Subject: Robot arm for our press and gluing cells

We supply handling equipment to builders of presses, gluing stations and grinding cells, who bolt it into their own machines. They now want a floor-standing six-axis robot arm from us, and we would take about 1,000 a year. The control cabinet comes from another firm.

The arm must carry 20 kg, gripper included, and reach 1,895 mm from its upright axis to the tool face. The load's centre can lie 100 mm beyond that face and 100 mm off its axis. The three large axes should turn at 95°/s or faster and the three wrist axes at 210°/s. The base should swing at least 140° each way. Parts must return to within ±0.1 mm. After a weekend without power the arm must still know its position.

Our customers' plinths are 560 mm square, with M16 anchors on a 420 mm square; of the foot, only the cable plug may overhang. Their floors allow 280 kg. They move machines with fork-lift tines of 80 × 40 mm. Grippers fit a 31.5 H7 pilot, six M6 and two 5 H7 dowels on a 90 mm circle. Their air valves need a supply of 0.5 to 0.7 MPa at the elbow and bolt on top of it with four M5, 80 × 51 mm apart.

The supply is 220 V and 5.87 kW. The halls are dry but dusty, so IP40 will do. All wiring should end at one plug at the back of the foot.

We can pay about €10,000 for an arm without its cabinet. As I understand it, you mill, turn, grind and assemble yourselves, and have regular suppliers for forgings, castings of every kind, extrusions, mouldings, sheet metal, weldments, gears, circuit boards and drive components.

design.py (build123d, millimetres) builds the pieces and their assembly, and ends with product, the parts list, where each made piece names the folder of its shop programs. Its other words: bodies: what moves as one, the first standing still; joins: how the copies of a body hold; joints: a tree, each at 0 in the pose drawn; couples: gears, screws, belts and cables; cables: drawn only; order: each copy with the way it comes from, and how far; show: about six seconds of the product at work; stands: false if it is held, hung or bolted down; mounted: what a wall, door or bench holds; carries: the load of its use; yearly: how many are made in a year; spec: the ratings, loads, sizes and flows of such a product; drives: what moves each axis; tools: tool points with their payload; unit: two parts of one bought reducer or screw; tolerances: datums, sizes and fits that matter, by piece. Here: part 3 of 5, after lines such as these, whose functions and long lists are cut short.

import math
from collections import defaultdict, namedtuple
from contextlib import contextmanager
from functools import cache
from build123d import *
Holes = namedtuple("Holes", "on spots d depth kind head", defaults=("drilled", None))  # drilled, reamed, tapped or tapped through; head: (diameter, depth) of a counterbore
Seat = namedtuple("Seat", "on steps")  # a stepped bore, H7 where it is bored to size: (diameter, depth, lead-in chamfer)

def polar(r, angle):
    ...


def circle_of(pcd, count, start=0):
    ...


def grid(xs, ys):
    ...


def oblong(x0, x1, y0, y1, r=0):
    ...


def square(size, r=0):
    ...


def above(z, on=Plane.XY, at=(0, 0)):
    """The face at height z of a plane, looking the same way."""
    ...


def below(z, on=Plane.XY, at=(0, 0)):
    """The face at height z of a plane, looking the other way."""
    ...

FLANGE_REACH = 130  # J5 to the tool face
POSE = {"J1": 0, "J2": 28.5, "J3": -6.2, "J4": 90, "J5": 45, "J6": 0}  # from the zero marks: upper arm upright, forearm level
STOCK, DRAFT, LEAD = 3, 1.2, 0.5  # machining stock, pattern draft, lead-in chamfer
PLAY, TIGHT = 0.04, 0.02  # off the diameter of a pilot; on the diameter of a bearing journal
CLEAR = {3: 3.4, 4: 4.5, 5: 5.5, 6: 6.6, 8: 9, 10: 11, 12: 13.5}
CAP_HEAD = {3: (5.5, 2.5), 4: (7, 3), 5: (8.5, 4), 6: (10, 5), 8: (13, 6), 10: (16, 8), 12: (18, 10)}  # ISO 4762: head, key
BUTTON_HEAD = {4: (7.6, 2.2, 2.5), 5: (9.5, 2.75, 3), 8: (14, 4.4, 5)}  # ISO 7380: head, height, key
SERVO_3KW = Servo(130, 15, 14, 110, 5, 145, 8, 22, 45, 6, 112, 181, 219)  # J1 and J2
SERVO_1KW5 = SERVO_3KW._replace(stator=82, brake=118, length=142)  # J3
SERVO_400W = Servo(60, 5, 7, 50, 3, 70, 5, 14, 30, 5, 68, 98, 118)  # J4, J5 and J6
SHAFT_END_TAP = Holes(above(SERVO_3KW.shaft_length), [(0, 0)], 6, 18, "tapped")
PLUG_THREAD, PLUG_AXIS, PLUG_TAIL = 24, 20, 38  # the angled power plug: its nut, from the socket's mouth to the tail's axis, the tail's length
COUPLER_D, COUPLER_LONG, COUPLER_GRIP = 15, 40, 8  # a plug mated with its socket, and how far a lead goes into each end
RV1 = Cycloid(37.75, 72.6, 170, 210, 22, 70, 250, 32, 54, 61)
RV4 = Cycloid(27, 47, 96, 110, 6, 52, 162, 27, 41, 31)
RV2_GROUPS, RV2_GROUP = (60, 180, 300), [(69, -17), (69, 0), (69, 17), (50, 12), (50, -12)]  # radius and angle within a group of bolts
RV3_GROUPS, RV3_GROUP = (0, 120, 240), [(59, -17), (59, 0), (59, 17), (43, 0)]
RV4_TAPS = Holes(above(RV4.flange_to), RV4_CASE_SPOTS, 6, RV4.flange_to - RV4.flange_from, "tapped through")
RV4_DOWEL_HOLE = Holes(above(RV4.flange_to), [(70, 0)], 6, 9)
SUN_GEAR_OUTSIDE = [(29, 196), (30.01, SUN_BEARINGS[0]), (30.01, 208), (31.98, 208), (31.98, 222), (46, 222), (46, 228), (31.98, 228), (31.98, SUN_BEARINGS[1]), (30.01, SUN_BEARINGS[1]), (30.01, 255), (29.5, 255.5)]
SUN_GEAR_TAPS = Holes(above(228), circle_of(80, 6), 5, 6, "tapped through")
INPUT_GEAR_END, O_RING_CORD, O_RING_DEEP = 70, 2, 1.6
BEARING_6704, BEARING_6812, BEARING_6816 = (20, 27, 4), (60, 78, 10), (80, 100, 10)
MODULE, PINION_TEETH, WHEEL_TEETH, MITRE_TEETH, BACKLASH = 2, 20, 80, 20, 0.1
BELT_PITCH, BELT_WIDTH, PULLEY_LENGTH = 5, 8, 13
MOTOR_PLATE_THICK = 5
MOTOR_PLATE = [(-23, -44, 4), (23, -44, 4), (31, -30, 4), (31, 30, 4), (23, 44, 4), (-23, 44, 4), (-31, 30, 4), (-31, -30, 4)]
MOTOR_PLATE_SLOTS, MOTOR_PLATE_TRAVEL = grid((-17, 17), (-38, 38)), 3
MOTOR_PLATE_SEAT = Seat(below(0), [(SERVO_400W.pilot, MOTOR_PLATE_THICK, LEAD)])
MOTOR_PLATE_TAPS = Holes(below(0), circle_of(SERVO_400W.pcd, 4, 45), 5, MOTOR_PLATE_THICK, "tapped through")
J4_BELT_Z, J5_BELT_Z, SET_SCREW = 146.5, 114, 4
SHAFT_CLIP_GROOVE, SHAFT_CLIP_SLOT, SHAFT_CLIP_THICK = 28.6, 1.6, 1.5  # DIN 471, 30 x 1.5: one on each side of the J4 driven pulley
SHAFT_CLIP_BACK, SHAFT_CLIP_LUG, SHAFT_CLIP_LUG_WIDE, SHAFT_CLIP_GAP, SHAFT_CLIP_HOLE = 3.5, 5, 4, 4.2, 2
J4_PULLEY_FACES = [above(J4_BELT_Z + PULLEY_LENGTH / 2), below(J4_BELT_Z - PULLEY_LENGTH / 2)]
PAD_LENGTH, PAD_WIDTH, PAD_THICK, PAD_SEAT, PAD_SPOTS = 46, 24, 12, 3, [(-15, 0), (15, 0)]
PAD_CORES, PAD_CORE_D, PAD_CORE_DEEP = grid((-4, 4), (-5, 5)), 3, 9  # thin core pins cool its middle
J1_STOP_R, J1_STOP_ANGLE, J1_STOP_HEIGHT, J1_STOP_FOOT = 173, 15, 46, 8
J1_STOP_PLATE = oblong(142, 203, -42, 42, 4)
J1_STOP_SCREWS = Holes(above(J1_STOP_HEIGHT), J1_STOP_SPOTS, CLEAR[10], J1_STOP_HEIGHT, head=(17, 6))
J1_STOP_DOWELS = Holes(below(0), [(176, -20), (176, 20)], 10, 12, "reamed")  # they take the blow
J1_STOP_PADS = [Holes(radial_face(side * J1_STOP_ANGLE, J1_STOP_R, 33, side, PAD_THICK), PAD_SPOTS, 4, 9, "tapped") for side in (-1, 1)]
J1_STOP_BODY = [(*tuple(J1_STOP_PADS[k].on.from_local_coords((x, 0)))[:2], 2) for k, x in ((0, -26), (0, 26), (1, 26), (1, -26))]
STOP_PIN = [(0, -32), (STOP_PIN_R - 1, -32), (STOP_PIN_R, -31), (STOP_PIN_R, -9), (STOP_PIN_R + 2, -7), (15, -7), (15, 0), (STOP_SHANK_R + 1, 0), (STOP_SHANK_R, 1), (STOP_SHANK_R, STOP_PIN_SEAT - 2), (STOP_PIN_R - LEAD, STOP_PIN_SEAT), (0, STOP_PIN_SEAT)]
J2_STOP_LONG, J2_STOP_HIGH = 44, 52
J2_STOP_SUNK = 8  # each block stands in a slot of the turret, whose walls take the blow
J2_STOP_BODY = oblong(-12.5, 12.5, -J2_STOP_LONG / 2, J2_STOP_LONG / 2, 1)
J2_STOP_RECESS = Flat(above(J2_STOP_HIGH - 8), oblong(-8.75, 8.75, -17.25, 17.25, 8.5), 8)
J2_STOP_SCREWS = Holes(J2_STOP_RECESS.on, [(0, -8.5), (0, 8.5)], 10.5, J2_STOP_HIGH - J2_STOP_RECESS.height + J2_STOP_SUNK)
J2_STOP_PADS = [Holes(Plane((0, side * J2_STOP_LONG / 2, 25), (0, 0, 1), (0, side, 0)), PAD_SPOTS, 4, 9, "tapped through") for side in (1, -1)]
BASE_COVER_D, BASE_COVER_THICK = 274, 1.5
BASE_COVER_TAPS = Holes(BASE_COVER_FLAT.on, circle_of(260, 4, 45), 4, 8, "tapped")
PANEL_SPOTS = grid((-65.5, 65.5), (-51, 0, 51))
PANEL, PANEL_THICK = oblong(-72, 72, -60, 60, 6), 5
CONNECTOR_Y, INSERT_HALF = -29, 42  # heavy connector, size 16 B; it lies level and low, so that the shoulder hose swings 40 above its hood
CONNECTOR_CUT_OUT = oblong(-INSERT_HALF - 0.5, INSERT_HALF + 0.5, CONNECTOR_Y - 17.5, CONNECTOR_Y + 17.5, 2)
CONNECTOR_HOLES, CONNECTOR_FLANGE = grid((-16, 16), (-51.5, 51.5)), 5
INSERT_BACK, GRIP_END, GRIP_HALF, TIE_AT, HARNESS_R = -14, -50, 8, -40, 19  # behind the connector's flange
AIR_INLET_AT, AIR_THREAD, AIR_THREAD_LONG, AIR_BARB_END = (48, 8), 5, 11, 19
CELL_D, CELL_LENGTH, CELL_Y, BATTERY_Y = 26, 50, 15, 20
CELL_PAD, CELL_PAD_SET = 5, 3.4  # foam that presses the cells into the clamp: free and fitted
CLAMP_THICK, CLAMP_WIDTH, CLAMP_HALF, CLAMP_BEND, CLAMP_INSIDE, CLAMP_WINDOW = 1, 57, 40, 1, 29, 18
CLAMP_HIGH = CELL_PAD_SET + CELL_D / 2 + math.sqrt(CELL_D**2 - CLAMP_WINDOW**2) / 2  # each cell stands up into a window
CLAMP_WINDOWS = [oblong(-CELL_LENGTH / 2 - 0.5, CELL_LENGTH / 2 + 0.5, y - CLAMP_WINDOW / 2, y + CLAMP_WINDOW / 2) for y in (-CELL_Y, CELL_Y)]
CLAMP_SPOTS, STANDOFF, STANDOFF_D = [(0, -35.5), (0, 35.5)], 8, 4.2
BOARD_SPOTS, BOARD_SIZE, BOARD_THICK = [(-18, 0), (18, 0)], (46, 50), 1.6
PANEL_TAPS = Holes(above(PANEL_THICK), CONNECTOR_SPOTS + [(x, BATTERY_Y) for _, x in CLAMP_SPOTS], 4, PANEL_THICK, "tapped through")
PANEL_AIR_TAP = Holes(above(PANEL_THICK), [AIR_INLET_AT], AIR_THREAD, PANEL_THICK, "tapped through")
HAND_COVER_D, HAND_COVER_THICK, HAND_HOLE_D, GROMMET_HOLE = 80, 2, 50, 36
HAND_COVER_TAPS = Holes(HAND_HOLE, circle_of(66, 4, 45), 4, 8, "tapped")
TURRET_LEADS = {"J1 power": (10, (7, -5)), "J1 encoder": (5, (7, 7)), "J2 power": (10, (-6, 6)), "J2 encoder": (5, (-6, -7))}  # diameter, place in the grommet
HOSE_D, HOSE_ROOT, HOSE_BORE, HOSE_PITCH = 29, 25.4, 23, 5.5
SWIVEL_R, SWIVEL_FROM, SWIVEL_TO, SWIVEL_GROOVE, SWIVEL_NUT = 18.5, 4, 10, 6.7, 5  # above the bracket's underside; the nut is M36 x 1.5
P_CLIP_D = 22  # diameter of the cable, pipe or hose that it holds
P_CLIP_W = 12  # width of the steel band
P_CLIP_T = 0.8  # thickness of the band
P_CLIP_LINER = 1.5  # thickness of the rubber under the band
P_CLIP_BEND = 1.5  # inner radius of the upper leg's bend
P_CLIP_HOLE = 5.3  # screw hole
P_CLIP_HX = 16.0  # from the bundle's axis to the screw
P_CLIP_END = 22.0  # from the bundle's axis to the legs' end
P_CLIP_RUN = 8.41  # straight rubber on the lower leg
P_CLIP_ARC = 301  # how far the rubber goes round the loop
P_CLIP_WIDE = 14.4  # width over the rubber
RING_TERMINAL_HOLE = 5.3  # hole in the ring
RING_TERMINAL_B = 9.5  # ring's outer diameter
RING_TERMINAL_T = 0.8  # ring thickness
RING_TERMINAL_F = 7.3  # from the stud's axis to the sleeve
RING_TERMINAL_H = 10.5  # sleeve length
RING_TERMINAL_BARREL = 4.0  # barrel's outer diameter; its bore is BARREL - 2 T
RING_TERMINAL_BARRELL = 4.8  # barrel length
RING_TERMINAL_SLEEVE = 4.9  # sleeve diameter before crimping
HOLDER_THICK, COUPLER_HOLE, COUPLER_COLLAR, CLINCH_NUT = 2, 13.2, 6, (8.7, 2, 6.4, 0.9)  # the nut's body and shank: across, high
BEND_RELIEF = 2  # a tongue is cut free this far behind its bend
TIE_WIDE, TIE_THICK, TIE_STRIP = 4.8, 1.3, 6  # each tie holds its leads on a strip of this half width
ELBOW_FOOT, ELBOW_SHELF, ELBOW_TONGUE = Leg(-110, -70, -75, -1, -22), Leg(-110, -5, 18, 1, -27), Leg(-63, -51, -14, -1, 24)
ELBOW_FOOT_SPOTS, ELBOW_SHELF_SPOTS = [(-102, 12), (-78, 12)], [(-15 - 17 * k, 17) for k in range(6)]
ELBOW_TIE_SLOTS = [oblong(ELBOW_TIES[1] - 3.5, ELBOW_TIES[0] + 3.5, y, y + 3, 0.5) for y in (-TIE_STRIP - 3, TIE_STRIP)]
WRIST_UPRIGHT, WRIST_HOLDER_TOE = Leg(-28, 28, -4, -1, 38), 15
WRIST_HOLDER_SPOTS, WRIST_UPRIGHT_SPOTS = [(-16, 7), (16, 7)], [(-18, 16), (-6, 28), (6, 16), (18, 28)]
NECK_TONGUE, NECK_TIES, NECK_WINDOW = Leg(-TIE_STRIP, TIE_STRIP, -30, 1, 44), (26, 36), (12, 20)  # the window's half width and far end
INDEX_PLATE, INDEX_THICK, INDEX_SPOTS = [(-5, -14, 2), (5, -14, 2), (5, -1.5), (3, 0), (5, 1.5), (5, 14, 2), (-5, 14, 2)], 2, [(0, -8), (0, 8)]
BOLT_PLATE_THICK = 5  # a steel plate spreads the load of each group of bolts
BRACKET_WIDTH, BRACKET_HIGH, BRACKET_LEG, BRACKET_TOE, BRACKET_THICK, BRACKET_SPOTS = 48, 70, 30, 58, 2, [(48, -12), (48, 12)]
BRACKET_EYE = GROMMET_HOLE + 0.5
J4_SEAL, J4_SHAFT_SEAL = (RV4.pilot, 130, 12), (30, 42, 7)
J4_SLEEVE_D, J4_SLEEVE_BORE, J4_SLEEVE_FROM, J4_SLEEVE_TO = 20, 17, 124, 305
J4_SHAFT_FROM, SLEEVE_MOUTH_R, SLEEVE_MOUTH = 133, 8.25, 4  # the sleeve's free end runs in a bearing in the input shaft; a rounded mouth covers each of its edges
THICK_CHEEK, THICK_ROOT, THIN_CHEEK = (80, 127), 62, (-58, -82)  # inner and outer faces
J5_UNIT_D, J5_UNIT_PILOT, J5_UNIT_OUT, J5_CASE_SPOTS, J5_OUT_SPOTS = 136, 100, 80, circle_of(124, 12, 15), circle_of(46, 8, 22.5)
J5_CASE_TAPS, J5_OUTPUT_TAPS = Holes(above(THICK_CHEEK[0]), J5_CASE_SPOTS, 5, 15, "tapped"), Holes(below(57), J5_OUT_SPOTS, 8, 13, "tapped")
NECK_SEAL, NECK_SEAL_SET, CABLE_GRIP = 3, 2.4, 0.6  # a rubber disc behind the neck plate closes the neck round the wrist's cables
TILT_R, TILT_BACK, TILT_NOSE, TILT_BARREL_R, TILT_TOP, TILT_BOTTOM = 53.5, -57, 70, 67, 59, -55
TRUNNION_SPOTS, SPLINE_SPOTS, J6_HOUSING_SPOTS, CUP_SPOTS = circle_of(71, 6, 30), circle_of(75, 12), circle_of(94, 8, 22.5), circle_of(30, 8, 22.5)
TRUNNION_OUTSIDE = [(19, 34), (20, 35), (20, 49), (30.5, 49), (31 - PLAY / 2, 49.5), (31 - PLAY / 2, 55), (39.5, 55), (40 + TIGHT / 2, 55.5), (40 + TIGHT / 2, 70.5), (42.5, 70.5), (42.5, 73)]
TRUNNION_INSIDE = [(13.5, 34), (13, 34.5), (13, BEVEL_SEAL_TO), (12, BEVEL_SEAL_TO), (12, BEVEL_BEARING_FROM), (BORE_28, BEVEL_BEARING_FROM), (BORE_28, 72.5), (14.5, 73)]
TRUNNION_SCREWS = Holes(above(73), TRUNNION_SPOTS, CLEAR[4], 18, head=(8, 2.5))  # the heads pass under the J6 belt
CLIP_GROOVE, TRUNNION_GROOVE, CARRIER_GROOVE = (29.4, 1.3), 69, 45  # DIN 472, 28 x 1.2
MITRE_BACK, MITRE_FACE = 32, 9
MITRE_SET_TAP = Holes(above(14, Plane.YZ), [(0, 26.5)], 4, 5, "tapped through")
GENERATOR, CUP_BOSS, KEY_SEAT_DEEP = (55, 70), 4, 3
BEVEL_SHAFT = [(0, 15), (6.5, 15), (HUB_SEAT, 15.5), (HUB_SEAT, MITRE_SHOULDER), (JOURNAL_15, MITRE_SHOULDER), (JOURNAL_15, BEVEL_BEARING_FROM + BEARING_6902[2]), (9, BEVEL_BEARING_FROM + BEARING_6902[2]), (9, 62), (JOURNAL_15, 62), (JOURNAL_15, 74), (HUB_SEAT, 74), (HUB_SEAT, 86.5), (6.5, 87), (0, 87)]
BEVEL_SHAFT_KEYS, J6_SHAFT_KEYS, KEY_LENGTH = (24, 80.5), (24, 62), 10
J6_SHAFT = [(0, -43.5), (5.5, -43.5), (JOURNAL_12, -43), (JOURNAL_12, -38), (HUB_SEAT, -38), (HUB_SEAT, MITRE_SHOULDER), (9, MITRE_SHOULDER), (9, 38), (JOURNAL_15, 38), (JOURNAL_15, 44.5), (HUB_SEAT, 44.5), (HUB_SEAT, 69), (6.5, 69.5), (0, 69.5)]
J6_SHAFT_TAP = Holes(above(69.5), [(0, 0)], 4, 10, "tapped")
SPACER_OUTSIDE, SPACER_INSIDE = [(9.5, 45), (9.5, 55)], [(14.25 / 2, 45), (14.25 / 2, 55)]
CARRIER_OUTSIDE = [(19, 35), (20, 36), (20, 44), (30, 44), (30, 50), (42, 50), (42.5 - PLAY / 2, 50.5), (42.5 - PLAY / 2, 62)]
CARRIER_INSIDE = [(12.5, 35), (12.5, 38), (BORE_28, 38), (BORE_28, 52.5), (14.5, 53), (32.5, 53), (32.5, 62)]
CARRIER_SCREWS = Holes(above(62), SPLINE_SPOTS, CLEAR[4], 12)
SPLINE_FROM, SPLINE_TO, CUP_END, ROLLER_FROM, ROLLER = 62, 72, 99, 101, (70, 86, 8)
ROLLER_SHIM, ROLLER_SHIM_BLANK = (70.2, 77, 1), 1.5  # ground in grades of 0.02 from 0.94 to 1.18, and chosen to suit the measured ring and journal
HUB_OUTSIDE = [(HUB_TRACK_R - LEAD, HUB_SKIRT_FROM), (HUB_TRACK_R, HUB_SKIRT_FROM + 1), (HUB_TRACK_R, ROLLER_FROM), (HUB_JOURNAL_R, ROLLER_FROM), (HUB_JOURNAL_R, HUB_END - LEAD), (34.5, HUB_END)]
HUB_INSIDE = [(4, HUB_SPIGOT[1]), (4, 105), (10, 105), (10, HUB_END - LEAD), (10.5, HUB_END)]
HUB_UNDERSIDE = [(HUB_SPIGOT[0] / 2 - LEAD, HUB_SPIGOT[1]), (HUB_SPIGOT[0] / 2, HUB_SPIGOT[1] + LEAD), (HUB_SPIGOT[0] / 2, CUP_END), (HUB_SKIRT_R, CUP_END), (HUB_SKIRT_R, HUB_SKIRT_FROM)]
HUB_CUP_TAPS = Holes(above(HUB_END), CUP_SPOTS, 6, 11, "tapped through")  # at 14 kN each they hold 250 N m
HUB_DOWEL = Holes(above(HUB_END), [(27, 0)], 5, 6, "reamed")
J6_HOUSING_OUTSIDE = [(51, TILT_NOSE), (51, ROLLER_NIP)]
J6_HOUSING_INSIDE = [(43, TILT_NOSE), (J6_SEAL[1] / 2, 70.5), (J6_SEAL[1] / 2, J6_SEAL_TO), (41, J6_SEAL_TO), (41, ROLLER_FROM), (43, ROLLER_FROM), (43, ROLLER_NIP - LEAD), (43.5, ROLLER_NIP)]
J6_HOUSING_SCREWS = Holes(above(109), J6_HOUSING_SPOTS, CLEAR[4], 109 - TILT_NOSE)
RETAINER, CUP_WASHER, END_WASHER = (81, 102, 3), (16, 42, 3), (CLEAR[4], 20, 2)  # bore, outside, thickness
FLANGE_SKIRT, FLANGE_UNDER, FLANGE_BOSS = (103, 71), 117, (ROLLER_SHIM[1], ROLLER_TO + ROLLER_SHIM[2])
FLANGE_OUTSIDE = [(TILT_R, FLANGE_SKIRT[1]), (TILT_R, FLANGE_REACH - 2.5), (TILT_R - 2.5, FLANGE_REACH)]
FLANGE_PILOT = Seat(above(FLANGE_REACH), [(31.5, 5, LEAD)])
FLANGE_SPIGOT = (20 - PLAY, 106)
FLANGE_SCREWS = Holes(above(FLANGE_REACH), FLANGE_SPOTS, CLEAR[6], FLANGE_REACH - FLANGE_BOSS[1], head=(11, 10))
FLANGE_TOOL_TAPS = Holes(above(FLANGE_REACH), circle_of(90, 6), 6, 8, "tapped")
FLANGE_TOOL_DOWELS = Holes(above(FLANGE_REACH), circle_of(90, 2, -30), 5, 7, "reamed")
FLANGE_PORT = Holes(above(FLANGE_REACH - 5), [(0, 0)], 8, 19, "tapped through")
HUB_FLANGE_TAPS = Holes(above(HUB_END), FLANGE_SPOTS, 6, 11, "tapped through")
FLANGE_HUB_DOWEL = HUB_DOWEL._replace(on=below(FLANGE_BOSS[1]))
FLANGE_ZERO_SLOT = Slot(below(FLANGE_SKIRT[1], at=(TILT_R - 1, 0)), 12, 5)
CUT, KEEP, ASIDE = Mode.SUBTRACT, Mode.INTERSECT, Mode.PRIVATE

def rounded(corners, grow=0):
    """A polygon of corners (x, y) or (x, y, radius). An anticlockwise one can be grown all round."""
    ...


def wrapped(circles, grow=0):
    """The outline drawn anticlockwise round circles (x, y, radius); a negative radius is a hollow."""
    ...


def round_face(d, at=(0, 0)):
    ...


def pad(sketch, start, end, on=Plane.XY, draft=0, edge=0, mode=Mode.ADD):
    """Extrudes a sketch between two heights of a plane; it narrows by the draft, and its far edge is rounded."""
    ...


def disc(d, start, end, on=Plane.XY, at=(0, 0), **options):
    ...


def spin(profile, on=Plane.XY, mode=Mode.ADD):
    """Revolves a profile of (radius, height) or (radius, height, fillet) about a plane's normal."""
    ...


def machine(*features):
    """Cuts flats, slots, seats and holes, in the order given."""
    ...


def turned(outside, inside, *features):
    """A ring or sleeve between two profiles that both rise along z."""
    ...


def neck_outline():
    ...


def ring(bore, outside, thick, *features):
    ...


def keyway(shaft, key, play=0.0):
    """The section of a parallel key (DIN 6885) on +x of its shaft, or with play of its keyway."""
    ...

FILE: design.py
def make_j1_stop_block():
    with BuildPart() as block:
        pad(rounded(J1_STOP_PLATE), 0, J1_STOP_FOOT)
        pad(rounded(J1_STOP_BODY), J1_STOP_FOOT, J1_STOP_HEIGHT)
        machine(J1_STOP_SCREWS, J1_STOP_DOWELS, *J1_STOP_PADS)
    return block.part


def make_j1_stop_pin():
    with BuildPart() as pin:
        spin(STOP_PIN)
    return pin.part


def make_j2_stop_block():
    with BuildPart() as block:
        pad(rounded(J2_STOP_BODY), -J2_STOP_SUNK, J2_STOP_HIGH)
        machine(J2_STOP_RECESS, J2_STOP_SCREWS, *J2_STOP_PADS)
    return block.part


def stop_pad_cores():
    return [disc(PAD_CORE_D, 0, PAD_CORE_DEEP, at=spot, draft=1.5, mode=ASIDE) for spot in PAD_CORES]


def make_stop_pad():
    with BuildPart() as buffer:
        pad(rounded(oblong(-PAD_LENGTH / 2, PAD_LENGTH / 2, -PAD_WIDTH / 2, PAD_WIDTH / 2, 2.5)), 0, PAD_THICK, draft=1.5, edge=1)
        add(stop_pad_cores(), mode=CUT)
        for spot in PAD_SPOTS:
            disc(CLEAR[4], 0, PAD_SEAT, at=spot, mode=CUT)
            disc(10, PAD_THICK, PAD_SEAT, at=spot, draft=1.5, mode=CUT)
    return buffer.part


def make_motor_plate():
    travel, r = MOTOR_PLATE_TRAVEL / 2, CLEAR[4] / 2
    with BuildPart() as plate:
        pad(rounded(MOTOR_PLATE), 0, MOTOR_PLATE_THICK)
        for x, y in MOTOR_PLATE_SLOTS:  # the plate slides to tension the belt
            pad(wrapped([(x - travel, y, r), (x + travel, y, r)]), 0, MOTOR_PLATE_THICK, mode=CUT)
        machine(MOTOR_PLATE_SEAT, MOTOR_PLATE_TAPS)
    return plate.part


def with_clip_groove(outside, inside, groove, screws):
    with BuildPart() as housing:
        spin(outside + inside[::-1])
        disc(CLIP_GROOVE[0], groove, groove + CLIP_GROOVE[1], mode=CUT)
        machine(screws)
    return housing.part


def make_trunnion():
    return with_clip_groove(TRUNNION_OUTSIDE, TRUNNION_INSIDE, TRUNNION_GROOVE, TRUNNION_SCREWS)


def make_j6_bearing_carrier():
    return with_clip_groove(CARRIER_OUTSIDE, CARRIER_INSIDE, CARRIER_GROOVE, CARRIER_SCREWS)


def key_outline():
    reach = (KEY_LENGTH - SERVO_400W.key) / 2
    return wrapped([(-reach, 0, SERVO_400W.key / 2), (reach, 0, SERVO_400W.key / 2)])


def key_seat(z, shaft=SERVO_400W.shaft):
    return Plane((shaft / 2 - KEY_SEAT_DEEP, 0, z), (0, 0, 1), (1, 0, 0))


def keyed_shaft(profile, keys, *features):
    with BuildPart() as shaft:
        spin(profile)
        for z in keys:
            pad(key_outline(), 0, SERVO_400W.key, key_seat(z), mode=CUT)
        machine(*features)
    return shaft.part


def make_bevel_shaft():
    return keyed_shaft(BEVEL_SHAFT, BEVEL_SHAFT_KEYS)


def make_j6_shaft():
    return keyed_shaft(J6_SHAFT, J6_SHAFT_KEYS, J6_SHAFT_TAP)


def make_j6_spacer():
    return turned(SPACER_OUTSIDE, SPACER_INSIDE)


def make_j6_hub():
    return turned(HUB_UNDERSIDE + HUB_OUTSIDE, HUB_INSIDE, HUB_CUP_TAPS, HUB_FLANGE_TAPS, HUB_DOWEL)


def make_j6_housing():
    return turned(J6_HOUSING_OUTSIDE, J6_HOUSING_INSIDE, J6_HOUSING_SCREWS)


def make_j6_retainer():
    return ring(*RETAINER, Holes(below(0), J6_HOUSING_SPOTS, CLEAR[4], RETAINER[2]))


def make_j6_shim():
    return ring(*ROLLER_SHIM)


def make_cup_washer():
    return ring(*CUP_WASHER, Holes(below(0), CUP_SPOTS, CLEAR[HUB_CUP_TAPS.d], CUP_WASHER[2]))


def make_end_washer():
    return ring(*END_WASHER)


def make_tool_flange():
    (skirt, rim), (boss, boss_face), (spigot, tip) = FLANGE_SKIRT, FLANGE_BOSS, FLANGE_SPIGOT
    inside = [(0, tip), (spigot / 2 - LEAD, tip), (spigot / 2, tip + LEAD), (spigot / 2, boss_face), (boss / 2, boss_face), (boss / 2, FLANGE_UNDER), (skirt / 2, FLANGE_UNDER), (skirt / 2, rim)]
    with BuildPart() as flange:
        spin([*inside, *FLANGE_OUTSIDE, (0, FLANGE_REACH)])
        machine(FLANGE_PILOT, FLANGE_SCREWS, FLANGE_TOOL_TAPS, FLANGE_TOOL_DOWELS, FLANGE_PORT, FLANGE_HUB_DOWEL, FLANGE_ZERO_SLOT)
    return flange.part


# ================================================================ Sheet pieces and the battery board
def make_connector_panel():
    with BuildPart() as panel:
        pad(rounded(PANEL), 0, PANEL_THICK)
        pad(rounded(CONNECTOR_CUT_OUT), 0, PANEL_THICK, mode=CUT)
        machine(Holes(above(PANEL_THICK), PANEL_SPOTS, CLEAR[5], PANEL_THICK), PANEL_TAPS, PANEL_AIR_TAP)
    return panel.part


def bolt_plate(group, screw):
    spots = [polar(*spot) for spot in group]
    with BuildPart() as plate:
        pad(wrapped([(*spot, screw + 1) for spot in spots]), 0, BOLT_PLATE_THICK)
        machine(Holes(above(BOLT_PLATE_THICK), spots, CLEAR[screw], BOLT_PLATE_THICK))
    return plate.part


def make_j2_bolt_plate():
    return bolt_plate(RV2_GROUP, 10)


def make_j3_bolt_plate():
    return bolt_plate(RV3_GROUP, 8)


def make_hand_hole_cover():
    return ring(GROMMET_HOLE, HAND_COVER_D, HAND_COVER_THICK, Holes(below(0), HAND_COVER_TAPS.spots, CLEAR[4], HAND_COVER_THICK))


def make_base_cover():
    with BuildPart() as plate:
        disc(BASE_COVER_D, 0, BASE_COVER_THICK)
        machine(Holes(below(0), BASE_COVER_TAPS.spots, CLEAR[4], BASE_COVER_THICK))
    return plate.part


def make_battery_clamp():
    t, r, inner = CLAMP_THICK, CLAMP_BEND, CLAMP_INSIDE
    outer_side = [(CLAMP_HALF, t), (inner + t, t, r), (inner + t, CLAMP_HIGH + t, r + t)]
    inner_side = [(inner, CLAMP_HIGH, r), (inner, 0, r + t), (CLAMP_HALF, 0)]
    half = inner_side + outer_side
    with BuildPart() as clamp:
        pad(rounded(half + [(-y, *rest) for y, *rest in half[::-1]]), -CLAMP_WIDTH / 2, CLAMP_WIDTH / 2, Plane.YZ)
        for window in CLAMP_WINDOWS:
            pad(rounded(window), CLAMP_HIGH, CLAMP_HIGH + t, mode=CUT)
        machine(Holes(above(t), CLAMP_SPOTS, CLEAR[4], t), Holes(above(CLAMP_HIGH + t), BOARD_SPOTS, STANDOFF_D, t))
    return clamp.part


def make_hose_bracket():
    t, half, leg, top = BRACKET_THICK, BRACKET_WIDTH / 2, BRACKET_LEG, BRACKET_HIGH
    side = [(BRACKET_TOE, 0), (BRACKET_TOE, t), (leg + t, t, t), (leg + t, top + t, 2 * t), (-half, top + t), (-half, top), (leg, top, t), (leg, 0, 2 * t)]
    with BuildPart() as bracket:
        pad(rounded(side), -half, half, Plane.XZ)
        fillet(bracket.edges().filter_by(Axis.Z).group_by(Axis.X)[0], half - 4)
        machine(Holes(above(t), BRACKET_SPOTS, CLEAR[5], t), Holes(above(top + t), [(0, 0)], BRACKET_EYE, t))
    return bracket.part


def leg_face(leg, spot):
    """The outer face of a bent leg, at (x, outside height)."""
    x, high = spot
    return Plane((x, leg.root + 2 * leg.way * HOLDER_THICK, high if leg.high > 0 else HOLDER_THICK - high), (0, 0, 1), (0, leg.way, 0))


def bent_leg(leg, spots=(), hole=0):
    t, inner, outer = HOLDER_THICK, leg.root + leg.way * HOLDER_THICK, leg.root + 2 * leg.way * HOLDER_THICK
    side = [(leg.root, 0, 0), (outer, 0, 2 * t), (outer, abs(leg.high), 0), (inner, abs(leg.high), 0), (inner, t, t), (leg.root, t, 0)]
    pad(rounded([(y, z if leg.high > 0 else t - z, r) for y, z, r in side]), leg.x0, leg.x1, Plane.YZ)
    for spot in spots:
        disc(hole, 0, -t, leg_face(leg, spot), mode=CUT)


def elbow_holder_deck():
    foot, shelf, tongue = ELBOW_FOOT, ELBOW_SHELF, ELBOW_TONGUE
    deck = rounded([(foot.x0, foot.root), (foot.x1, foot.root), (foot.x1, tongue.root + BEND_RELIEF, 3), (shelf.x1, tongue.root + BEND_RELIEF, 3), (shelf.x1, shelf.root), (shelf.x0, shelf.root)])
    return (deck + rounded(oblong(tongue.x0, tongue.x1, tongue.root, 0)) - [rounded(slot) for slot in ELBOW_TIE_SLOTS]).face()


def make_elbow_harness_holder():
    with BuildPart() as holder:
        pad(elbow_holder_deck(), 0, HOLDER_THICK)
        bent_leg(ELBOW_FOOT, ELBOW_FOOT_SPOTS, CLINCH_NUT[2])
        bent_leg(ELBOW_SHELF, ELBOW_SHELF_SPOTS, COUPLER_HOLE)
        bent_leg(ELBOW_TONGUE)
    return holder.part


def wrist_holder_foot():
    x0, x1, root, _, _ = WRIST_UPRIGHT
    return (rounded([(x0, root), (x1, root), (x1, WRIST_HOLDER_TOE, 3), (x0, WRIST_HOLDER_TOE, 3)]) - [round_face(CLEAR[4], spot) for spot in WRIST_HOLDER_SPOTS]).face()


def make_wrist_plug_holder():
    with BuildPart() as holder:
        pad(wrist_holder_foot(), 0, HOLDER_THICK)
        bent_leg(WRIST_UPRIGHT, WRIST_UPRIGHT_SPOTS, COUPLER_HOLE)
    return holder.part


def neck_plate_disc():
    half, end = NECK_WINDOW
    x0, x1, root, _, _ = NECK_TONGUE
    return (Rot(0, 0, 90) * neck_outline() - rounded(oblong(-half, half, root - BEND_RELIEF, end, 2)) + rounded(oblong(x0, x1, root - 2 * BEND_RELIEF, root))).face()


def make_neck_plate():
    with BuildPart() as plate:
        pad(neck_plate_disc(), 0, HOLDER_THICK)
        bent_leg(NECK_TONGUE)
    return plate.part


def make_index_plate():
    with BuildPart() as plate:
        pad(rounded(INDEX_PLATE), 0, INDEX_THICK)
        machine(Holes(above(INDEX_THICK), INDEX_SPOTS, CLEAR[4], INDEX_THICK))
    return plate.part


def make_battery_board():
    with BuildPart() as board:
        pad(rounded(oblong(-BOARD_SIZE[0] / 2, BOARD_SIZE[0] / 2, -BOARD_SIZE[1] / 2, BOARD_SIZE[1] / 2)), 0, BOARD_THICK)
        machine(Holes(above(BOARD_THICK), BOARD_SPOTS, 3.2, BOARD_THICK))
    return board.part


def servo_sockets(servo):
    """Where the power and the encoder lead meet the motor; its mounting face is z = 0 and its shaft points along +z."""
    if servo == SERVO_400W:  # flying leads, which leave rearward along the body
        return [below(z, at=(x, 36.5)) for x, z in ((5, -36), (-5, -92))]
    if servo == SERVO_1KW5:
        return [Plane((x, 0, z), z_dir=(1, 0, 0)) for x, z in ((84, -98), (53, -131))]
    return [Plane((x, 0, z), z_dir=(1, 0, 0)) for x, z in ((98, -118), (55, -205))]

@cache
def make_servo_stator(servo):
    half, rib = servo.size / 2, 0.3 * servo.size
    with BuildPart() as stator:
        pad(rounded(square(servo.size, servo.corner)), 0, -servo.flange)
        disc(servo.pilot - PLAY, 0, servo.pilot_length)
        chamfer(stator.edges().sort_by(Axis.Z)[-1], LEAD)
        disc(0.94 * servo.size, -servo.flange, -servo.stator)
        for turn in (0, 90, 180, 270):
            pad(Rot(0, 0, turn) * rounded([(0, -rib), (half, -rib, 2), (half, -0.64 * rib), (0.96 * half, -0.58 * rib), (0.96 * half, 0.58 * rib), (half, 0.64 * rib), (half, rib, 2), (0, rib)]), -servo.flange, -servo.stator)
        disc(0.56 * servo.size, -servo.flange - 4, -servo.stator, mode=CUT)
        disc(servo.shaft + 3.1, servo.pilot_length, -servo.stator, mode=CUT)
        machine(Holes(above(0), circle_of(servo.pcd, 4, 45), CLEAR[servo.screw], servo.flange))
        machine(Holes(below(-servo.stator), circle_of(1.02 * servo.size, 4, 30), 0.055 * servo.size, 3))  # heads of the tie bolts
    return stator.part


@cache
def make_servo_brake(servo):
    with BuildPart() as brake:
        disc(0.94 * servo.size, -servo.stator, -servo.brake, edge=2)
        if servo == SERVO_3KW:
            pad(rounded(oblong(40, 74, -27, 27, 3)), -servo.stator, -152)  # terminal box
        disc(0.62 * servo.size, -servo.stator, -servo.stator - 10, mode=CUT)
        disc(servo.shaft + 0.1, -servo.stator, -servo.brake, mode=CUT)
    return brake.part


@cache
def make_servo_encoder(servo):
    d = 62 if servo.size > 100 else 52
    with BuildPart() as cap:
        disc(d, -servo.brake, -servo.length, edge=2)
        if servo.size > 100:
            add([disc(3.6, -servo.brake - 9, -servo.length, at=spot, mode=ASIDE) for spot in circle_of(d - 1, 24, 7.5)[2:-2]], mode=CUT)
        disc(d - 12, -servo.brake, -servo.brake - 14, mode=CUT)
    return cap.part


def make_servo_rotor(servo):
    r, drum, plate, tip = servo.shaft / 2, 0.27 * servo.size, 0.29 * servo.size, servo.shaft_length
    shaft = [(0, tip), (r - LEAD, tip), (r - 0.01, tip - LEAD), (r - 0.01, servo.pilot_length), (r + 1.5, servo.pilot_length), (r + 1.5, -servo.flange - 4.1)]
    magnets = [(r + 5, -servo.flange - 4.1), (r + 5, -servo.flange - 8), (drum, -servo.flange - 8), (drum, 6 - servo.stator), (r, 6 - servo.stator)]
    brake_disc = [(r, -servo.stator - 5), (plate, -servo.stator - 5), (plate, -servo.stator - 9.8), (r, -servo.stator - 9.8)]
    code_disc = [(r, -servo.brake - 8), (17, -servo.brake - 8), (17, -servo.brake - 10), (0, -servo.brake - 10)]
    with BuildPart() as rotor:
        spin(shaft + magnets + brake_disc + code_disc)
        pad(keyway(servo.shaft, servo.key), 10, 0.8 * tip + 4 * (servo == SERVO_400W))
        if servo.size > 100:
            machine(SHAFT_END_TAP)
    return rotor.part


def make_servo_socket(servo, lead):
    """The power (0) or encoder (1) socket with its keyway, or the outlet of a flying lead."""
    mouth = servo_sockets(servo)[lead]
    with BuildPart() as socket:
        if servo == SERVO_400W:
            pad(rounded(oblong(mouth.origin.X - 5, mouth.origin.X + 5, 25, 42, 2)), mouth.origin.Z, mouth.origin.Z + 14)
        else:
            r = (14, 11)[lead]
            spin([(0, 0), (r - 2, 0, 1), (r - 2, -10), (r, -10, 1), (r, -17), (r - 1, -17), (r - 1, (-37, -26)[lead]), (0, (-37, -26)[lead])], mouth)
        add([make(servo) for make in (make_servo_stator, make_servo_brake, make_servo_encoder)], mode=CUT)
        bore = (6, 5)[lead] if servo == SERVO_400W else (17, 12)[lead]
        disc(bore, 0, -4, mouth, mode=CUT)
        if servo != SERVO_400W:
            disc(2, 0, -4, mouth, (bore / 2, 0), mode=CUT)
    return socket.part


def make_angled_plug():
    """It screws onto a power socket whose mouth is z = 0; the tail, on +x, can be set to any side."""
    with BuildPart() as plug:
        spin([(PLUG_THREAD / 2, -8), (14, -8, 1), (14, 6, 1), (12, 6), (12, PLUG_AXIS + 13, 3), (0, PLUG_AXIS + 13), (0, 0), (PLUG_THREAD / 2, 0)])
        disc(18, 0, PLUG_TAIL, Plane.YZ, (0, PLUG_AXIS), edge=2)
        disc(TURRET_LEADS["J1 power"][0], PLUG_TAIL, PLUG_TAIL - COUPLER_GRIP, Plane.YZ, (0, PLUG_AXIS), mode=CUT)
    return plug.part


def make_coupler(lead):
    """Plug and socket, latched together; z = 0 is their joint. Two springy ears hold the socket in a holder's hole, against its collar."""
    r, half, behind = COUPLER_D / 2, COUPLER_LONG / 2, -COUPLER_COLLAR - HOLDER_THICK - 0.1
    side = [(0, half - COUPLER_GRIP), (lead / 2, half - COUPLER_GRIP), (lead / 2, half), (r - 3, half), (r - 1, half - COUPLER_GRIP), (r - 1, COUPLER_COLLAR), (r, COUPLER_COLLAR), (r, 0.5), (r - 1, 0.5)]
    ear = [(4.3, behind - 9), (5.2, behind - 9), (COUPLER_HOLE / 2 + 0.5, behind - 1), (COUPLER_HOLE / 2 + 0.5, behind), (COUPLER_HOLE / 2 - 0.4, behind)]
    with BuildPart() as pair:
        spin([(x, -z) for x, z in side] + side[::-1])
        for plane in (Plane.XZ, Plane((0, 0, 0), (-1, 0, 0), (0, 1, 0))):
            pad(rounded(oblong(4.4, r, behind - 7, behind + 1)), -2, 2, plane, mode=CUT)
            pad(rounded(ear), -1.5, 1.5, plane)
    return pair.part


def case_holes(rv, spots, screw):
    return Holes(above(rv.flange_to), spots, CLEAR[screw], rv.flange_to - rv.flange_from)


def o_ring_heights(rv):
    """An O-ring seals each pilot that stands in grease."""
    return [rv.flange_from - 4] * (rv == RV1) + [rv.flange_to + 4]


def make_cycloid_case(rv, *holes):
    r, pilot, flange = rv.carrier / 2 + 0.05, (rv.pilot - PLAY) / 2, rv.flange / 2
    *lower, upper = [[(pilot, z - 1.5), (pilot - O_RING_DEEP, z - 1.5), (pilot - O_RING_DEEP, z + 1.5), (pilot, z + 1.5)] for z in o_ring_heights(rv)]
    outside = [(pilot - 1, rv.case_from), (pilot, rv.case_from + 1), *sum(lower, []), (pilot, rv.flange_from), (flange, rv.flange_from), (flange, rv.flange_to), (pilot, rv.flange_to), *upper, (pilot, rv.case_to - 1), (pilot - 1, rv.case_to)]
    return turned(outside, [(r, rv.case_from), (r, rv.flange_from), (r - 5, rv.flange_from), (r - 5, rv.flange_to), (r, rv.flange_to), (r, rv.case_to)], *holes)


def make_cycloid_carrier(rv, *holes):
    r = (rv.carrier - PLAY) / 2
    races = [(r, rv.flange_from - 0.05), (r - 5, rv.flange_from - 0.05), (r - 5, rv.flange_to + 0.05), (r, rv.flange_to + 0.05)]
    return turned([(r - LEAD, 0), (r, LEAD), *races, (r, rv.length)], [(rv.bore / 2, 0), (rv.bore / 2, rv.length)], *holes)


def make_j4_reducer_case():
    with BuildPart() as case:
        add(make_cycloid_case(RV4, RV4_TAPS, RV4_DOWEL_HOLE))
        disc(RV4.carrier + 4, RV4.length + 0.5, RV4.case_to)  # its end cover carries the input shaft's front bearing
        machine(Seat(above(RV4.case_to), [(RV4.bore, 5, 0)]), Holes(above(RV4.case_to), circle_of(68, 6, -POSE["J4"]), 14, 5))
    return case.part


def make_j1_sun_gear():
    return turned(SUN_GEAR_OUTSIDE, [(26, SUN_GEAR_OUTSIDE[0][1]), (26, SUN_GEAR_OUTSIDE[-1][1])], SUN_GEAR_TAPS)


def make_input_gear():
    with BuildPart() as gear:
        spin([(0, 6), (16.5, 6), (17.5, 8), (17.5, 50), (16.5, 52), (10, 52), (10, INPUT_GEAR_END), (0, INPUT_GEAR_END)])
        disc(SERVO_3KW.shaft, 6, SERVO_3KW.shaft_length, mode=CUT)
        pad(keyway(SERVO_3KW.shaft, SERVO_3KW.key, 0.3), 6, SERVO_3KW.shaft_length, mode=CUT)
        disc(CLEAR[6], 0, INPUT_GEAR_END, mode=CUT)
    return gear.part


def make_j4_input_shaft():
    r, floor = (BEARING_6704[1] + PLAY) / 2, J4_SHAFT_FROM + BEARING_6704[2]
    seat = [(10.75, floor + 1), (12.5, floor + 1), (12.5, floor), (r, floor), (r, J4_SHAFT_FROM)]
    with BuildPart() as shaft:
        spin([*seat, (14.5, J4_SHAFT_FROM), (14.99, J4_SHAFT_FROM + 1), (14.99, 240), (15.45, 240), (15.45, 282), (10.75, 282)])
        pad(key_outline(), 0, 5, key_seat(J4_BELT_Z, J4_SHAFT_SEAL[0]), mode=CUT)
        for face in J4_PULLEY_FACES:
            spin(oblong(SHAFT_CLIP_GROOVE / 2, J4_SHAFT_SEAL[0], 0, SHAFT_CLIP_SLOT), face, CUT)
    return shaft.part


def make_j5_reducer_case():
    seat, r = THICK_CHEEK[0], (J5_UNIT_PILOT - PLAY) / 2
    outside = [(J5_UNIT_D / 2 - 0.5, TILT_TOP + 1), (J5_UNIT_D / 2, TILT_TOP + 1.5), (J5_UNIT_D / 2, seat), (r, seat), (r, 99), (r - 1, 100)]
    inside = [(J5_UNIT_OUT / 2 + 0.05, TILT_TOP + 1), (J5_UNIT_OUT / 2 + 0.05, 65), (45, 65), (45, 74), (41, 74), (41, 94), (7.55, 94), (7.55, 100)]
    return turned(outside, inside, J5_CASE_TAPS)


def make_j5_reducer_output():
    face, r = TILT_TOP - 2, (J5_UNIT_OUT - PLAY) / 2
    with BuildPart() as output:  # the output ring with its flexspline cup
        spin([(0, face), (r - LEAD, face), (r, face + LEAD), (r, 65.05), (44.95, 65.05), (44.95, 73.95), (r, 73.95), (r, 93), (39, 93), (39, 76), (0, 76)])
        machine(J5_OUTPUT_TAPS)
    return output.part


def make_j5_wave_generator():
    with BuildPart() as shaft:
        spin([(0, 76.1), (6, 76.1), (6, 83), (38.9, 83), (38.9, 92), (10, 92), (10, 93.9), (7.5, 93.9), (7.5, J5_BELT_Z - 6.5), (6.99, J5_BELT_Z - 6.5), (6.99, J5_BELT_Z + 6), (6.5, J5_BELT_Z + 6.5), (0, J5_BELT_Z + 6.5)])
        pad(keyway(14, 5), J5_BELT_Z - 5, J5_BELT_Z + 5)
    return shaft.part


def make_circular_spline():
    r = (85 - PLAY) / 2
    return turned([(r - 0.3, SPLINE_FROM), (r, SPLINE_FROM + 0.3), (r, SPLINE_TO - 0.3), (r - 0.3, SPLINE_TO)], [(31.8, SPLINE_FROM), (31.8, SPLINE_TO)], Holes(above(SPLINE_TO), SPLINE_SPOTS, CLEAR[4], SPLINE_TO - SPLINE_FROM))


def make_flexspline():
    outside = [(31.75, SPLINE_FROM), (31.75, CUP_END - 3, 1), (20, CUP_END - 3), (20, CUP_END)]
    inside = [(31.1, SPLINE_FROM), (31.1, CUP_END - CUP_BOSS), (10, CUP_END - CUP_BOSS), (10, CUP_END)]
    return turned(outside, inside, Holes(above(CUP_END), CUP_SPOTS, CLEAR[HUB_CUP_TAPS.d], CUP_BOSS))


def make_j6_wave_generator():
    with BuildPart() as plug:
        spin([(7, GENERATOR[0]), (12.5, GENERATOR[0]), (12.5, SPLINE_FROM), (31.05, SPLINE_FROM), (31.05, GENERATOR[1] - LEAD), (30.5, GENERATOR[1]), (7, GENERATOR[1])])
        pad(keyway(14, 5, 0.3), *GENERATOR, mode=CUT)
    return plug.part


def make_mitre_gear():
    """Teeth on a 45 degree cone with its apex at the origin; a tooth and the keyway lie on +x."""
    # The slight lengthwise curve of the zerol teeth is left out
    cone = MODULE * MITRE_TEETH / math.sqrt(2)
    toe = 1 - MITRE_FACE / cone
    at = lambda share, rise: (share * (cone + rise) / math.sqrt(2), share * (cone - rise) / math.sqrt(2))
    gap = [(-1.25 * MODULE, 0.42 * MODULE), (-0.5 * MODULE, 0.65 * MODULE), (0, 0.84 * MODULE), (0.5 * MODULE, 1.1 * MODULE), (1.2 * MODULE, 1.55 * MODULE)]
    gap += [(rise, -half) for rise, half in gap[::-1]]
    sections = [Wire.make_polygon([(at(share, rise)[0], share * half, at(share, rise)[1]) for rise, half in gap]) for share in (toe - 0.08, 1.04)]
    with BuildPart() as gear:
        spin([(7, at(toe, -3.5)[1]), at(toe, -3.5), at(toe, MODULE), at(1, MODULE), at(1, -4), (14, at(1, -4)[1]), (14, MITRE_BACK), (7, MITRE_BACK)])
        add([Rot(0, 0, 360 * (k + 0.5) / MITRE_TEETH) * Solid.make_loft(sections, ruled=True) for k in range(MITRE_TEETH)], mode=CUT)
        pad(keyway(14, 5, 0.3), 0, MITRE_BACK, mode=CUT)
        machine(MITRE_SET_TAP)
    return gear.part


def pitch_radius(teeth):
    return teeth * BELT_PITCH / (2 * math.pi)


def pulley_tap(teeth, bore):
    return Holes(above(pitch_radius(teeth), Plane.YZ), [(0, 0)], 4, pitch_radius(teeth) - bore / 2 - 2, "tapped through")


def make_pulley(teeth, bore, flanged=False, set_screw=True):
    """HTD 5M, centred on z = 0; a groove, the keyway and the set screw lie on +x. The belt slides off a pulley without flanges."""
    tip, half = pitch_radius(teeth) - 0.572, PULLEY_LENGTH / 2
    groove = [(tip + 0.3, -1.95), (tip + 0.3, 1.95), (tip - 2.16, 1.45, 1.3), (tip - 2.16, -1.45, 1.3)]
    with BuildPart() as pulley:
        disc(2 * tip, -half, half)
        add([pad(Rot(0, 0, 360 * k / teeth) * rounded(groove), -half, half, mode=ASIDE) for k in range(teeth)], mode=CUT)
        for side in (-1, 1) if flanged else ():
            disc(2 * tip + 5, side * half, side * (half - 1.5))
        disc(bore, -half, half, mode=CUT)
        pad(keyway(bore, 5, 0.3), -half, half, mode=CUT)
        if set_screw:
            machine(pulley_tap(teeth, bore))
    return pulley.part


def belt_point(belt, s, out=0):
    """The point s along a belt's pitch line, clockwise from the top of the driven pulley; the motor lies on +x."""
    r1, r2 = pitch_radius(belt.driven), pitch_radius(belt.driver)
    lean = math.asin((r1 - r2) / belt.centres)
    run, wrap = belt.centres * math.cos(lean), r2 * (math.pi - 2 * lean)
    if s < run + wrap:
        centre, r, angle, along = belt.centres, r2, math.pi / 2 - lean - max(s - run, 0) / r2, min(s - run, 0)
    else:
        centre, r, angle, along = 0, r1, lean - math.pi / 2 - max(s - 2 * run - wrap, 0) / r1, min(s - 2 * run - wrap, 0)
    return centre + (r + out) * math.cos(angle) + along * math.sin(angle), (r + out) * math.sin(angle) - along * math.cos(angle)


def belt_phases(belt):
    """The angles at which the driven and the motor pulley have a tooth of the belt in their first groove."""
    teeth = [belt_point(belt, k * BELT_PITCH) for k in range(belt.teeth)]
    return [math.degrees(math.atan2(y, x - centre)) for centre, (x, y) in ((0, min(teeth)), (belt.centres, max(teeth)))]


def make_belt(belt):
    tooth = [(-1.7, 0), (-1.1, 1.55), (0, 2), (1.1, 1.55), (1.7, 0)]
    with BuildPart() as loop:
        pad(wrapped([(0, 0, pitch_radius(belt.driven)), (belt.centres, 0, pitch_radius(belt.driver))], 1.17), -BELT_WIDTH / 2, BELT_WIDTH / 2)
        pad(rounded([belt_point(belt, k * BELT_PITCH + u, -0.572 - deep) for k in range(belt.teeth) for u, deep in tooth]), -BELT_WIDTH / 2, BELT_WIDTH / 2, mode=CUT)
    return loop.part


def make_bearing_ring(size, outer):
    bore, outside, wide = size
    split = bore + (0.5 if size == ROLLER else 0.325) * (outside - bore)
    with BuildPart() as race:
        disc(outside if outer else split, 0, wide)
        disc(split + 0.1 if outer else bore, 0, wide, mode=CUT)
        chamfer(race.edges().filter_by(GeomType.CIRCLE).group_by(SortBy.RADIUS)[-outer], 0.3)
    return race.part


def make_lip_seal(shaft, outside, wide):
    """DIN 3760 A; the air side lies on z = 0."""
    r, room = shaft / 2, (outside - shaft) / 2
    case = [(0.93, 0), (1, 0.1), (1, 0.9), (0.93, 1), (0.72, 1), (0.72, 0.28)]
    lip = [(0.3, 0.28), (0.25, 0.42), (0.36, 0.8), (0.3, 0.95), (0.23, 0.95), (0, 0.72), (0.2, 0.28), (0.22, 0)]
    with BuildPart() as seal:
        spin([(r + a * room, b * wide) for a, b in case] + [(r + a * wide, b * wide) for a, b in lip])
    return seal.part


def o_ring_bore(rv):
    return round(rv.pilot - 2 * O_RING_DEEP, 1)


def make_o_ring(bore):
    with BuildPart() as cord:
        Torus((bore + O_RING_CORD) / 2, O_RING_CORD / 2)
    return cord.part


def make_v_ring():
    """V-20A, whose bore is stretched onto the sleeve; its back lies on z = 0."""
    r, stretch = J4_SLEEVE_D / 2, 0.5
    return turned([(r + 2.6, 0), (r + 4, 3.4), (r + 1.2, 3.8), (r + 4, 5.4), (r + 3.6, 6.2)], [(r - stretch, 0), (r - stretch, 4.7)])


def make_circlip():
    with BuildPart() as clip:
        disc(CLIP_GROOVE[0], 0, 1.2)
        disc(24.6, 0, 1.2, at=(0.5, 0), mode=CUT)
        for y in (-5, 5):
            disc(4.6, 0, 1.2, at=(10.9, y))
            disc(2, 0, 1.2, at=(10.9, y), mode=CUT)
        pad(rounded(oblong(5, 20, -2.6, 2.6)), 0, 1.2, mode=CUT)
    return clip.part


def make_shaft_circlip():
    r, across = SHAFT_CLIP_GROOVE / 2, (SHAFT_CLIP_GAP + SHAFT_CLIP_LUG_WIDE) / 2
    with BuildPart() as clip:
        disc(2 * r + 1.6 * SHAFT_CLIP_BACK, 0, SHAFT_CLIP_THICK, at=(0.2 * SHAFT_CLIP_BACK, 0))
        for y in (-across, across):
            pad(rounded(oblong(-r - SHAFT_CLIP_LUG, 0, y - SHAFT_CLIP_LUG_WIDE / 2, y + SHAFT_CLIP_LUG_WIDE / 2, 1.5)), 0, SHAFT_CLIP_THICK)
            disc(SHAFT_CLIP_HOLE, 0, SHAFT_CLIP_THICK, at=(-r - SHAFT_CLIP_LUG / 2, y), mode=CUT)
        disc(2 * r, 0, SHAFT_CLIP_THICK, mode=CUT)
        pad(rounded(oblong(-2 * r, 0, -SHAFT_CLIP_GAP / 2, SHAFT_CLIP_GAP / 2)), 0, SHAFT_CLIP_THICK, mode=CUT)
    return clip.part


def hexagon(flats):
    return rounded(circle_of(flats / math.cos(math.pi / 6), 6))


def make_cap_screw(d, length):
    head, key = CAP_HEAD[d]
    with BuildPart() as screw:
        spin([(0, -length), (d / 2, -length), (d / 2, 0), (head / 2, 0), (head / 2, 0.9 * d), (head / 2 - 0.1 * d, d), (0, d)])
        pad(hexagon(key), d, 0.45 * d, mode=CUT)
    return screw.part


def make_button_screw(d, length):
    head, high, key = BUTTON_HEAD[d]
    with BuildPart() as screw:
        spin([(0, -length), (d / 2, -length), (d / 2, 0), (head / 2, 0), (head / 2, 0.2 * high), (0.39 * head, 0.7 * high), (0.25 * head, high), (0, high)])
        pad(hexagon(key), high, 0.3 * high, mode=CUT)
    return screw.part


def make_set_screw():
    with BuildPart() as screw:
        spin([(0, -SET_SCREW), (1.5, -SET_SCREW), (2, 0.5 - SET_SCREW), (2, 0), (0, 0)])
        pad(hexagon(2), 0, -2, mode=CUT)
    return screw.part


def make_grease_plug():
    with BuildPart() as plug:
        spin([(0, -8), (4, -8), (4, 0), (7, 0), (7, 3.5, 0.8), (0, 3.5)])
        pad(hexagon(5), 3.5, -1, mode=CUT)
    return plug.part


def make_dowel(d, length):
    with BuildPart() as pin:
        disc(d, 0, length)
        chamfer(pin.edges().filter_by(GeomType.CIRCLE), LEAD)
    return pin.part


def make_key():
    with BuildPart() as key:
        pad(key_outline(), 0, SERVO_400W.key)
    return key.part


def make_heavy_connector():
    with BuildPart() as housing:
        pad(rounded(oblong(-21.5, 21.5, -56.5, 56.5, 4)), 0, CONNECTOR_FLANGE)
        pad(rounded(oblong(-21.5, 21.5, -46.5, 46.5, 4)), CONNECTOR_FLANGE, 27)
        pad(rounded(oblong(-17, 17, -INSERT_HALF, INSERT_HALF, 2)), 0, INSERT_BACK)  # the insert's terminal side
        pad(rounded(oblong(-GRIP_HALF, GRIP_HALF, -HARNESS_R - 2, -HARNESS_R, 0.5)), INSERT_BACK, GRIP_END)  # the grip frame's tongue
        pad(rounded(oblong(-GRIP_HALF - 3, GRIP_HALF + 3, -HARNESS_R - 2, -HARNESS_R)), TIE_AT - 4, GRIP_END)
        pad(rounded(oblong(-17, 17, -INSERT_HALF, INSERT_HALF, 2)), 27, 15, mode=CUT)
        for d, xs, ys in ((4, (-10, 0, 10), (-25, -10, 5)), (1.6, (-9, -3, 3, 9), (-19, -4, 11)), (1, range(-12, 13, 3), range(18, 28, 3))):  # three power modules and one for signals
            add([disc(d, 15, 24, at=spot, mode=ASIDE) for spot in grid(xs, ys)])
        for y in (-20, 20):  # pins for the locking levers
            for side in (-1, 1):
                disc(6, side * 20, side * 25, Plane.YZ, (y, 16))
        machine(Holes(above(CONNECTOR_FLANGE), CONNECTOR_HOLES, CLEAR[4], CONNECTOR_FLANGE))
    return housing.part


def make_air_fitting():
    r, neck, tip = AIR_THREAD / 2, -AIR_THREAD_LONG, -AIR_BARB_END
    with BuildPart() as fitting:
        spin([(1, tip), (1.25, tip), (1.6, tip + 3), (1.3, tip + 3), (1.3, neck), (r, neck), (r, 0), (4.6, 0), (4.6, 15), (2, 15), (2, 3), (1, 3)])
        pad((hexagon(10) - round_face(6)).face(), 0, 8)
    return fitting.part


def make_cell():
    with BuildPart() as cell:
        disc(CELL_D, 0, CELL_LENGTH)
        fillet(cell.edges().filter_by(GeomType.CIRCLE), 1.5)
    return cell.part


def make_cable_entry():
    r, t = GROMMET_HOLE / 2, HAND_COVER_THICK
    with BuildPart() as entry:
        spin([(0, -2.5), (r + 3, -2.5, 1), (r + 3, 0), (r, 0), (r, t), (r + 3, t), (r + 3, t + 2.5, 1), (0, t + 2.5)])
        for d, spot in TURRET_LEADS.values():
            disc(d - CABLE_GRIP, -3, HAND_COVER_THICK + 3, at=spot, mode=CUT)
    return entry.part


def make_cell_pad():
    with BuildPart() as foam:
        pad(rounded(square(CELL_LENGTH, 2)), 0, CELL_PAD)
    return foam.part


def tie_round(held):
    """Drawn tight round circles (x, y, radius), with its head on +y."""
    top = max(y + r for _, y, r in held)
    with BuildPart() as tie:
        pad(wrapped(held, TIE_THICK), -TIE_WIDE / 2, TIE_WIDE / 2)
        pad(rounded(oblong(-4, 4, top, top + 5.5, 1)), -4, 4)
        pad(wrapped(held), -4, 4, mode=CUT)
    return tie.part


def make_cable_tie():
    """Closed round the harness and the connector's tongue, which lies on -y."""
    return tie_round([(0, 0, HARNESS_R), *[(side * (GRIP_HALF - 0.5), -HARNESS_R - 1.5, 0.5) for side in (-1, 1)]])


def make_lead_tie(bundle):
    """Closed round leads and a holder's strip, which lies on -y."""
    return tie_round([*bundle, *[(side * TIE_STRIP, -TIE_STRIP - HOLDER_THICK, 0.02) for side in (-1, 1)]])


def make_clinch_nut():
    body, high, shank, sunk = CLINCH_NUT
    return turned([(shank / 2, -sunk), (shank / 2, 0), (body / 2, 0), (body / 2, high)], [(2.5, -sunk), (2.5, high)])


def make_p_clip_band():
    r, b = P_CLIP_D / 2 + P_CLIP_LINER + P_CLIP_T / 2, P_CLIP_BEND + P_CLIP_T / 2  # to the middle of the band: the loop, the upper leg's bend
    zl, zu = r + P_CLIP_T / 2, 1.5 * P_CLIP_T + 0.2
    fall = math.asin((zl - zu - b) / (r + b))
    xb = (r + b) * math.cos(fall)
    deg = math.degrees(fall)
    with BuildPart() as band:
        with BuildLine(Plane.XZ) as path:
            Line((P_CLIP_END, P_CLIP_T / 2), (0, P_CLIP_T / 2))
            CenterArc((0, zl), r, -90, -270 - deg)
            CenterArc((xb, zu + b), b, 180 - deg, 90 + deg)
            Line((xb, zu), (P_CLIP_END, zu))
        with BuildSketch(Plane(origin=(P_CLIP_END, 0, P_CLIP_T / 2), x_dir=(0, 1, 0), z_dir=(-1, 0, 0))):
            Rectangle(P_CLIP_W, P_CLIP_T)
        sweep(path=path.line)
        with Locations((P_CLIP_HX, 0)):
            Cylinder(P_CLIP_HOLE / 2, 10, mode=Mode.SUBTRACT)
        fillet(band.edges().filter_by(Axis.Z).group_by(Axis.X)[-1], 0.4 * P_CLIP_W)  # the legs' rounded ends
    return band.part


def make_p_clip_liner():
    r = P_CLIP_D / 2 + P_CLIP_LINER  # the band's inside
    zl = r + P_CLIP_T
    with BuildPart() as liner:
        with BuildSketch(Plane.YZ) as channel:  # a channel that grips the band's edges
            with Locations((0, (P_CLIP_T + P_CLIP_LINER - 0.8) / 2)):
                Rectangle(P_CLIP_WIDE, P_CLIP_T + P_CLIP_LINER + 0.8)
            with Locations((0, P_CLIP_T / 2)):
                Rectangle(P_CLIP_W + 0.1, P_CLIP_T + 0.1, mode=Mode.SUBTRACT)
            with Locations((0, -0.5)):
                Rectangle(P_CLIP_W - 4, 1.2, mode=Mode.SUBTRACT)
        extrude(amount=P_CLIP_RUN)
        revolve(channel.sketch, axis=Axis((0, 0, zl), (0, 1, 0)), revolution_arc=P_CLIP_ARC)
        split(bisect_by=Plane.XY)  # the screw presses the lips flat on the face below
    return liner.part


def make_ring_terminal_terminal():
    with BuildPart() as terminal:
        with BuildSketch():
            Circle(RING_TERMINAL_B / 2)
            with Locations((RING_TERMINAL_F / 2 - 0.1, 0)):
                Rectangle(RING_TERMINAL_F - 0.2, 0.85 * RING_TERMINAL_BARREL)  # the neck, which runs into the barrel
            Circle(RING_TERMINAL_HOLE / 2, mode=Mode.SUBTRACT)
        extrude(amount=RING_TERMINAL_T)
        with BuildSketch(Plane.YZ.offset(RING_TERMINAL_F - 0.8)):
            with Locations((0, RING_TERMINAL_BARREL / 2)):
                Circle(RING_TERMINAL_BARREL / 2)
                Circle(RING_TERMINAL_BARREL / 2 - RING_TERMINAL_T, mode=Mode.SUBTRACT)
        extrude(amount=RING_TERMINAL_BARRELL)
    return terminal.part


def make_ring_terminal_sleeve():
    with BuildPart() as sleeve:
        with BuildSketch(Plane.YZ.offset(RING_TERMINAL_F)):
            with Locations((0, RING_TERMINAL_BARREL / 2)):
                Circle(RING_TERMINAL_SLEEVE / 2)
                Circle(RING_TERMINAL_BARREL / 2 + 0.03, mode=Mode.SUBTRACT)
        extrude(amount=RING_TERMINAL_H)
        fillet(sleeve.edges().filter_by(GeomType.CIRCLE).group_by(Axis.X)[-1].sort_by(SortBy.RADIUS)[-1], 0.2)
    return sleeve.part


def hose_barb(groove):
    """The bore that takes a hose, and the barb in it that snaps in behind a rib."""
    r = HOSE_D / 2 + 0.1
    return r, [(r, groove + 1), (r - 0.6, groove - 1.7), (r, groove - 1.7)]


def make_swivel_gland():
    bore, race, top = HOSE_D / 2 + 0.7, SWIVEL_R + 0.2, SWIVEL_TO + 2.5
    outside = [(GROMMET_HOLE / 2, -SWIVEL_NUT - 1), (GROMMET_HOLE / 2, BRACKET_THICK), (22, BRACKET_THICK), (22, top, 2)]
    return turned(outside, [(bore, -SWIVEL_NUT - 1), (bore, SWIVEL_FROM - 0.2), (race, SWIVEL_FROM - 0.2), (race, SWIVEL_TO + 0.2), (bore, SWIVEL_TO + 0.2), (bore + LEAD, top)])


def make_swivel_ring():
    r, barb = hose_barb(SWIVEL_GROOVE)
    return turned([(SWIVEL_R, SWIVEL_FROM), (SWIVEL_R, SWIVEL_TO)], [(r, SWIVEL_FROM), *barb[::-1], (r, SWIVEL_TO)])


def make_gland_nut():
    with BuildPart() as nut:
        pad(hexagon(42), 0, -SWIVEL_NUT)
        disc(GROMMET_HOLE, 0, -SWIVEL_NUT, mode=CUT)
    return nut.part
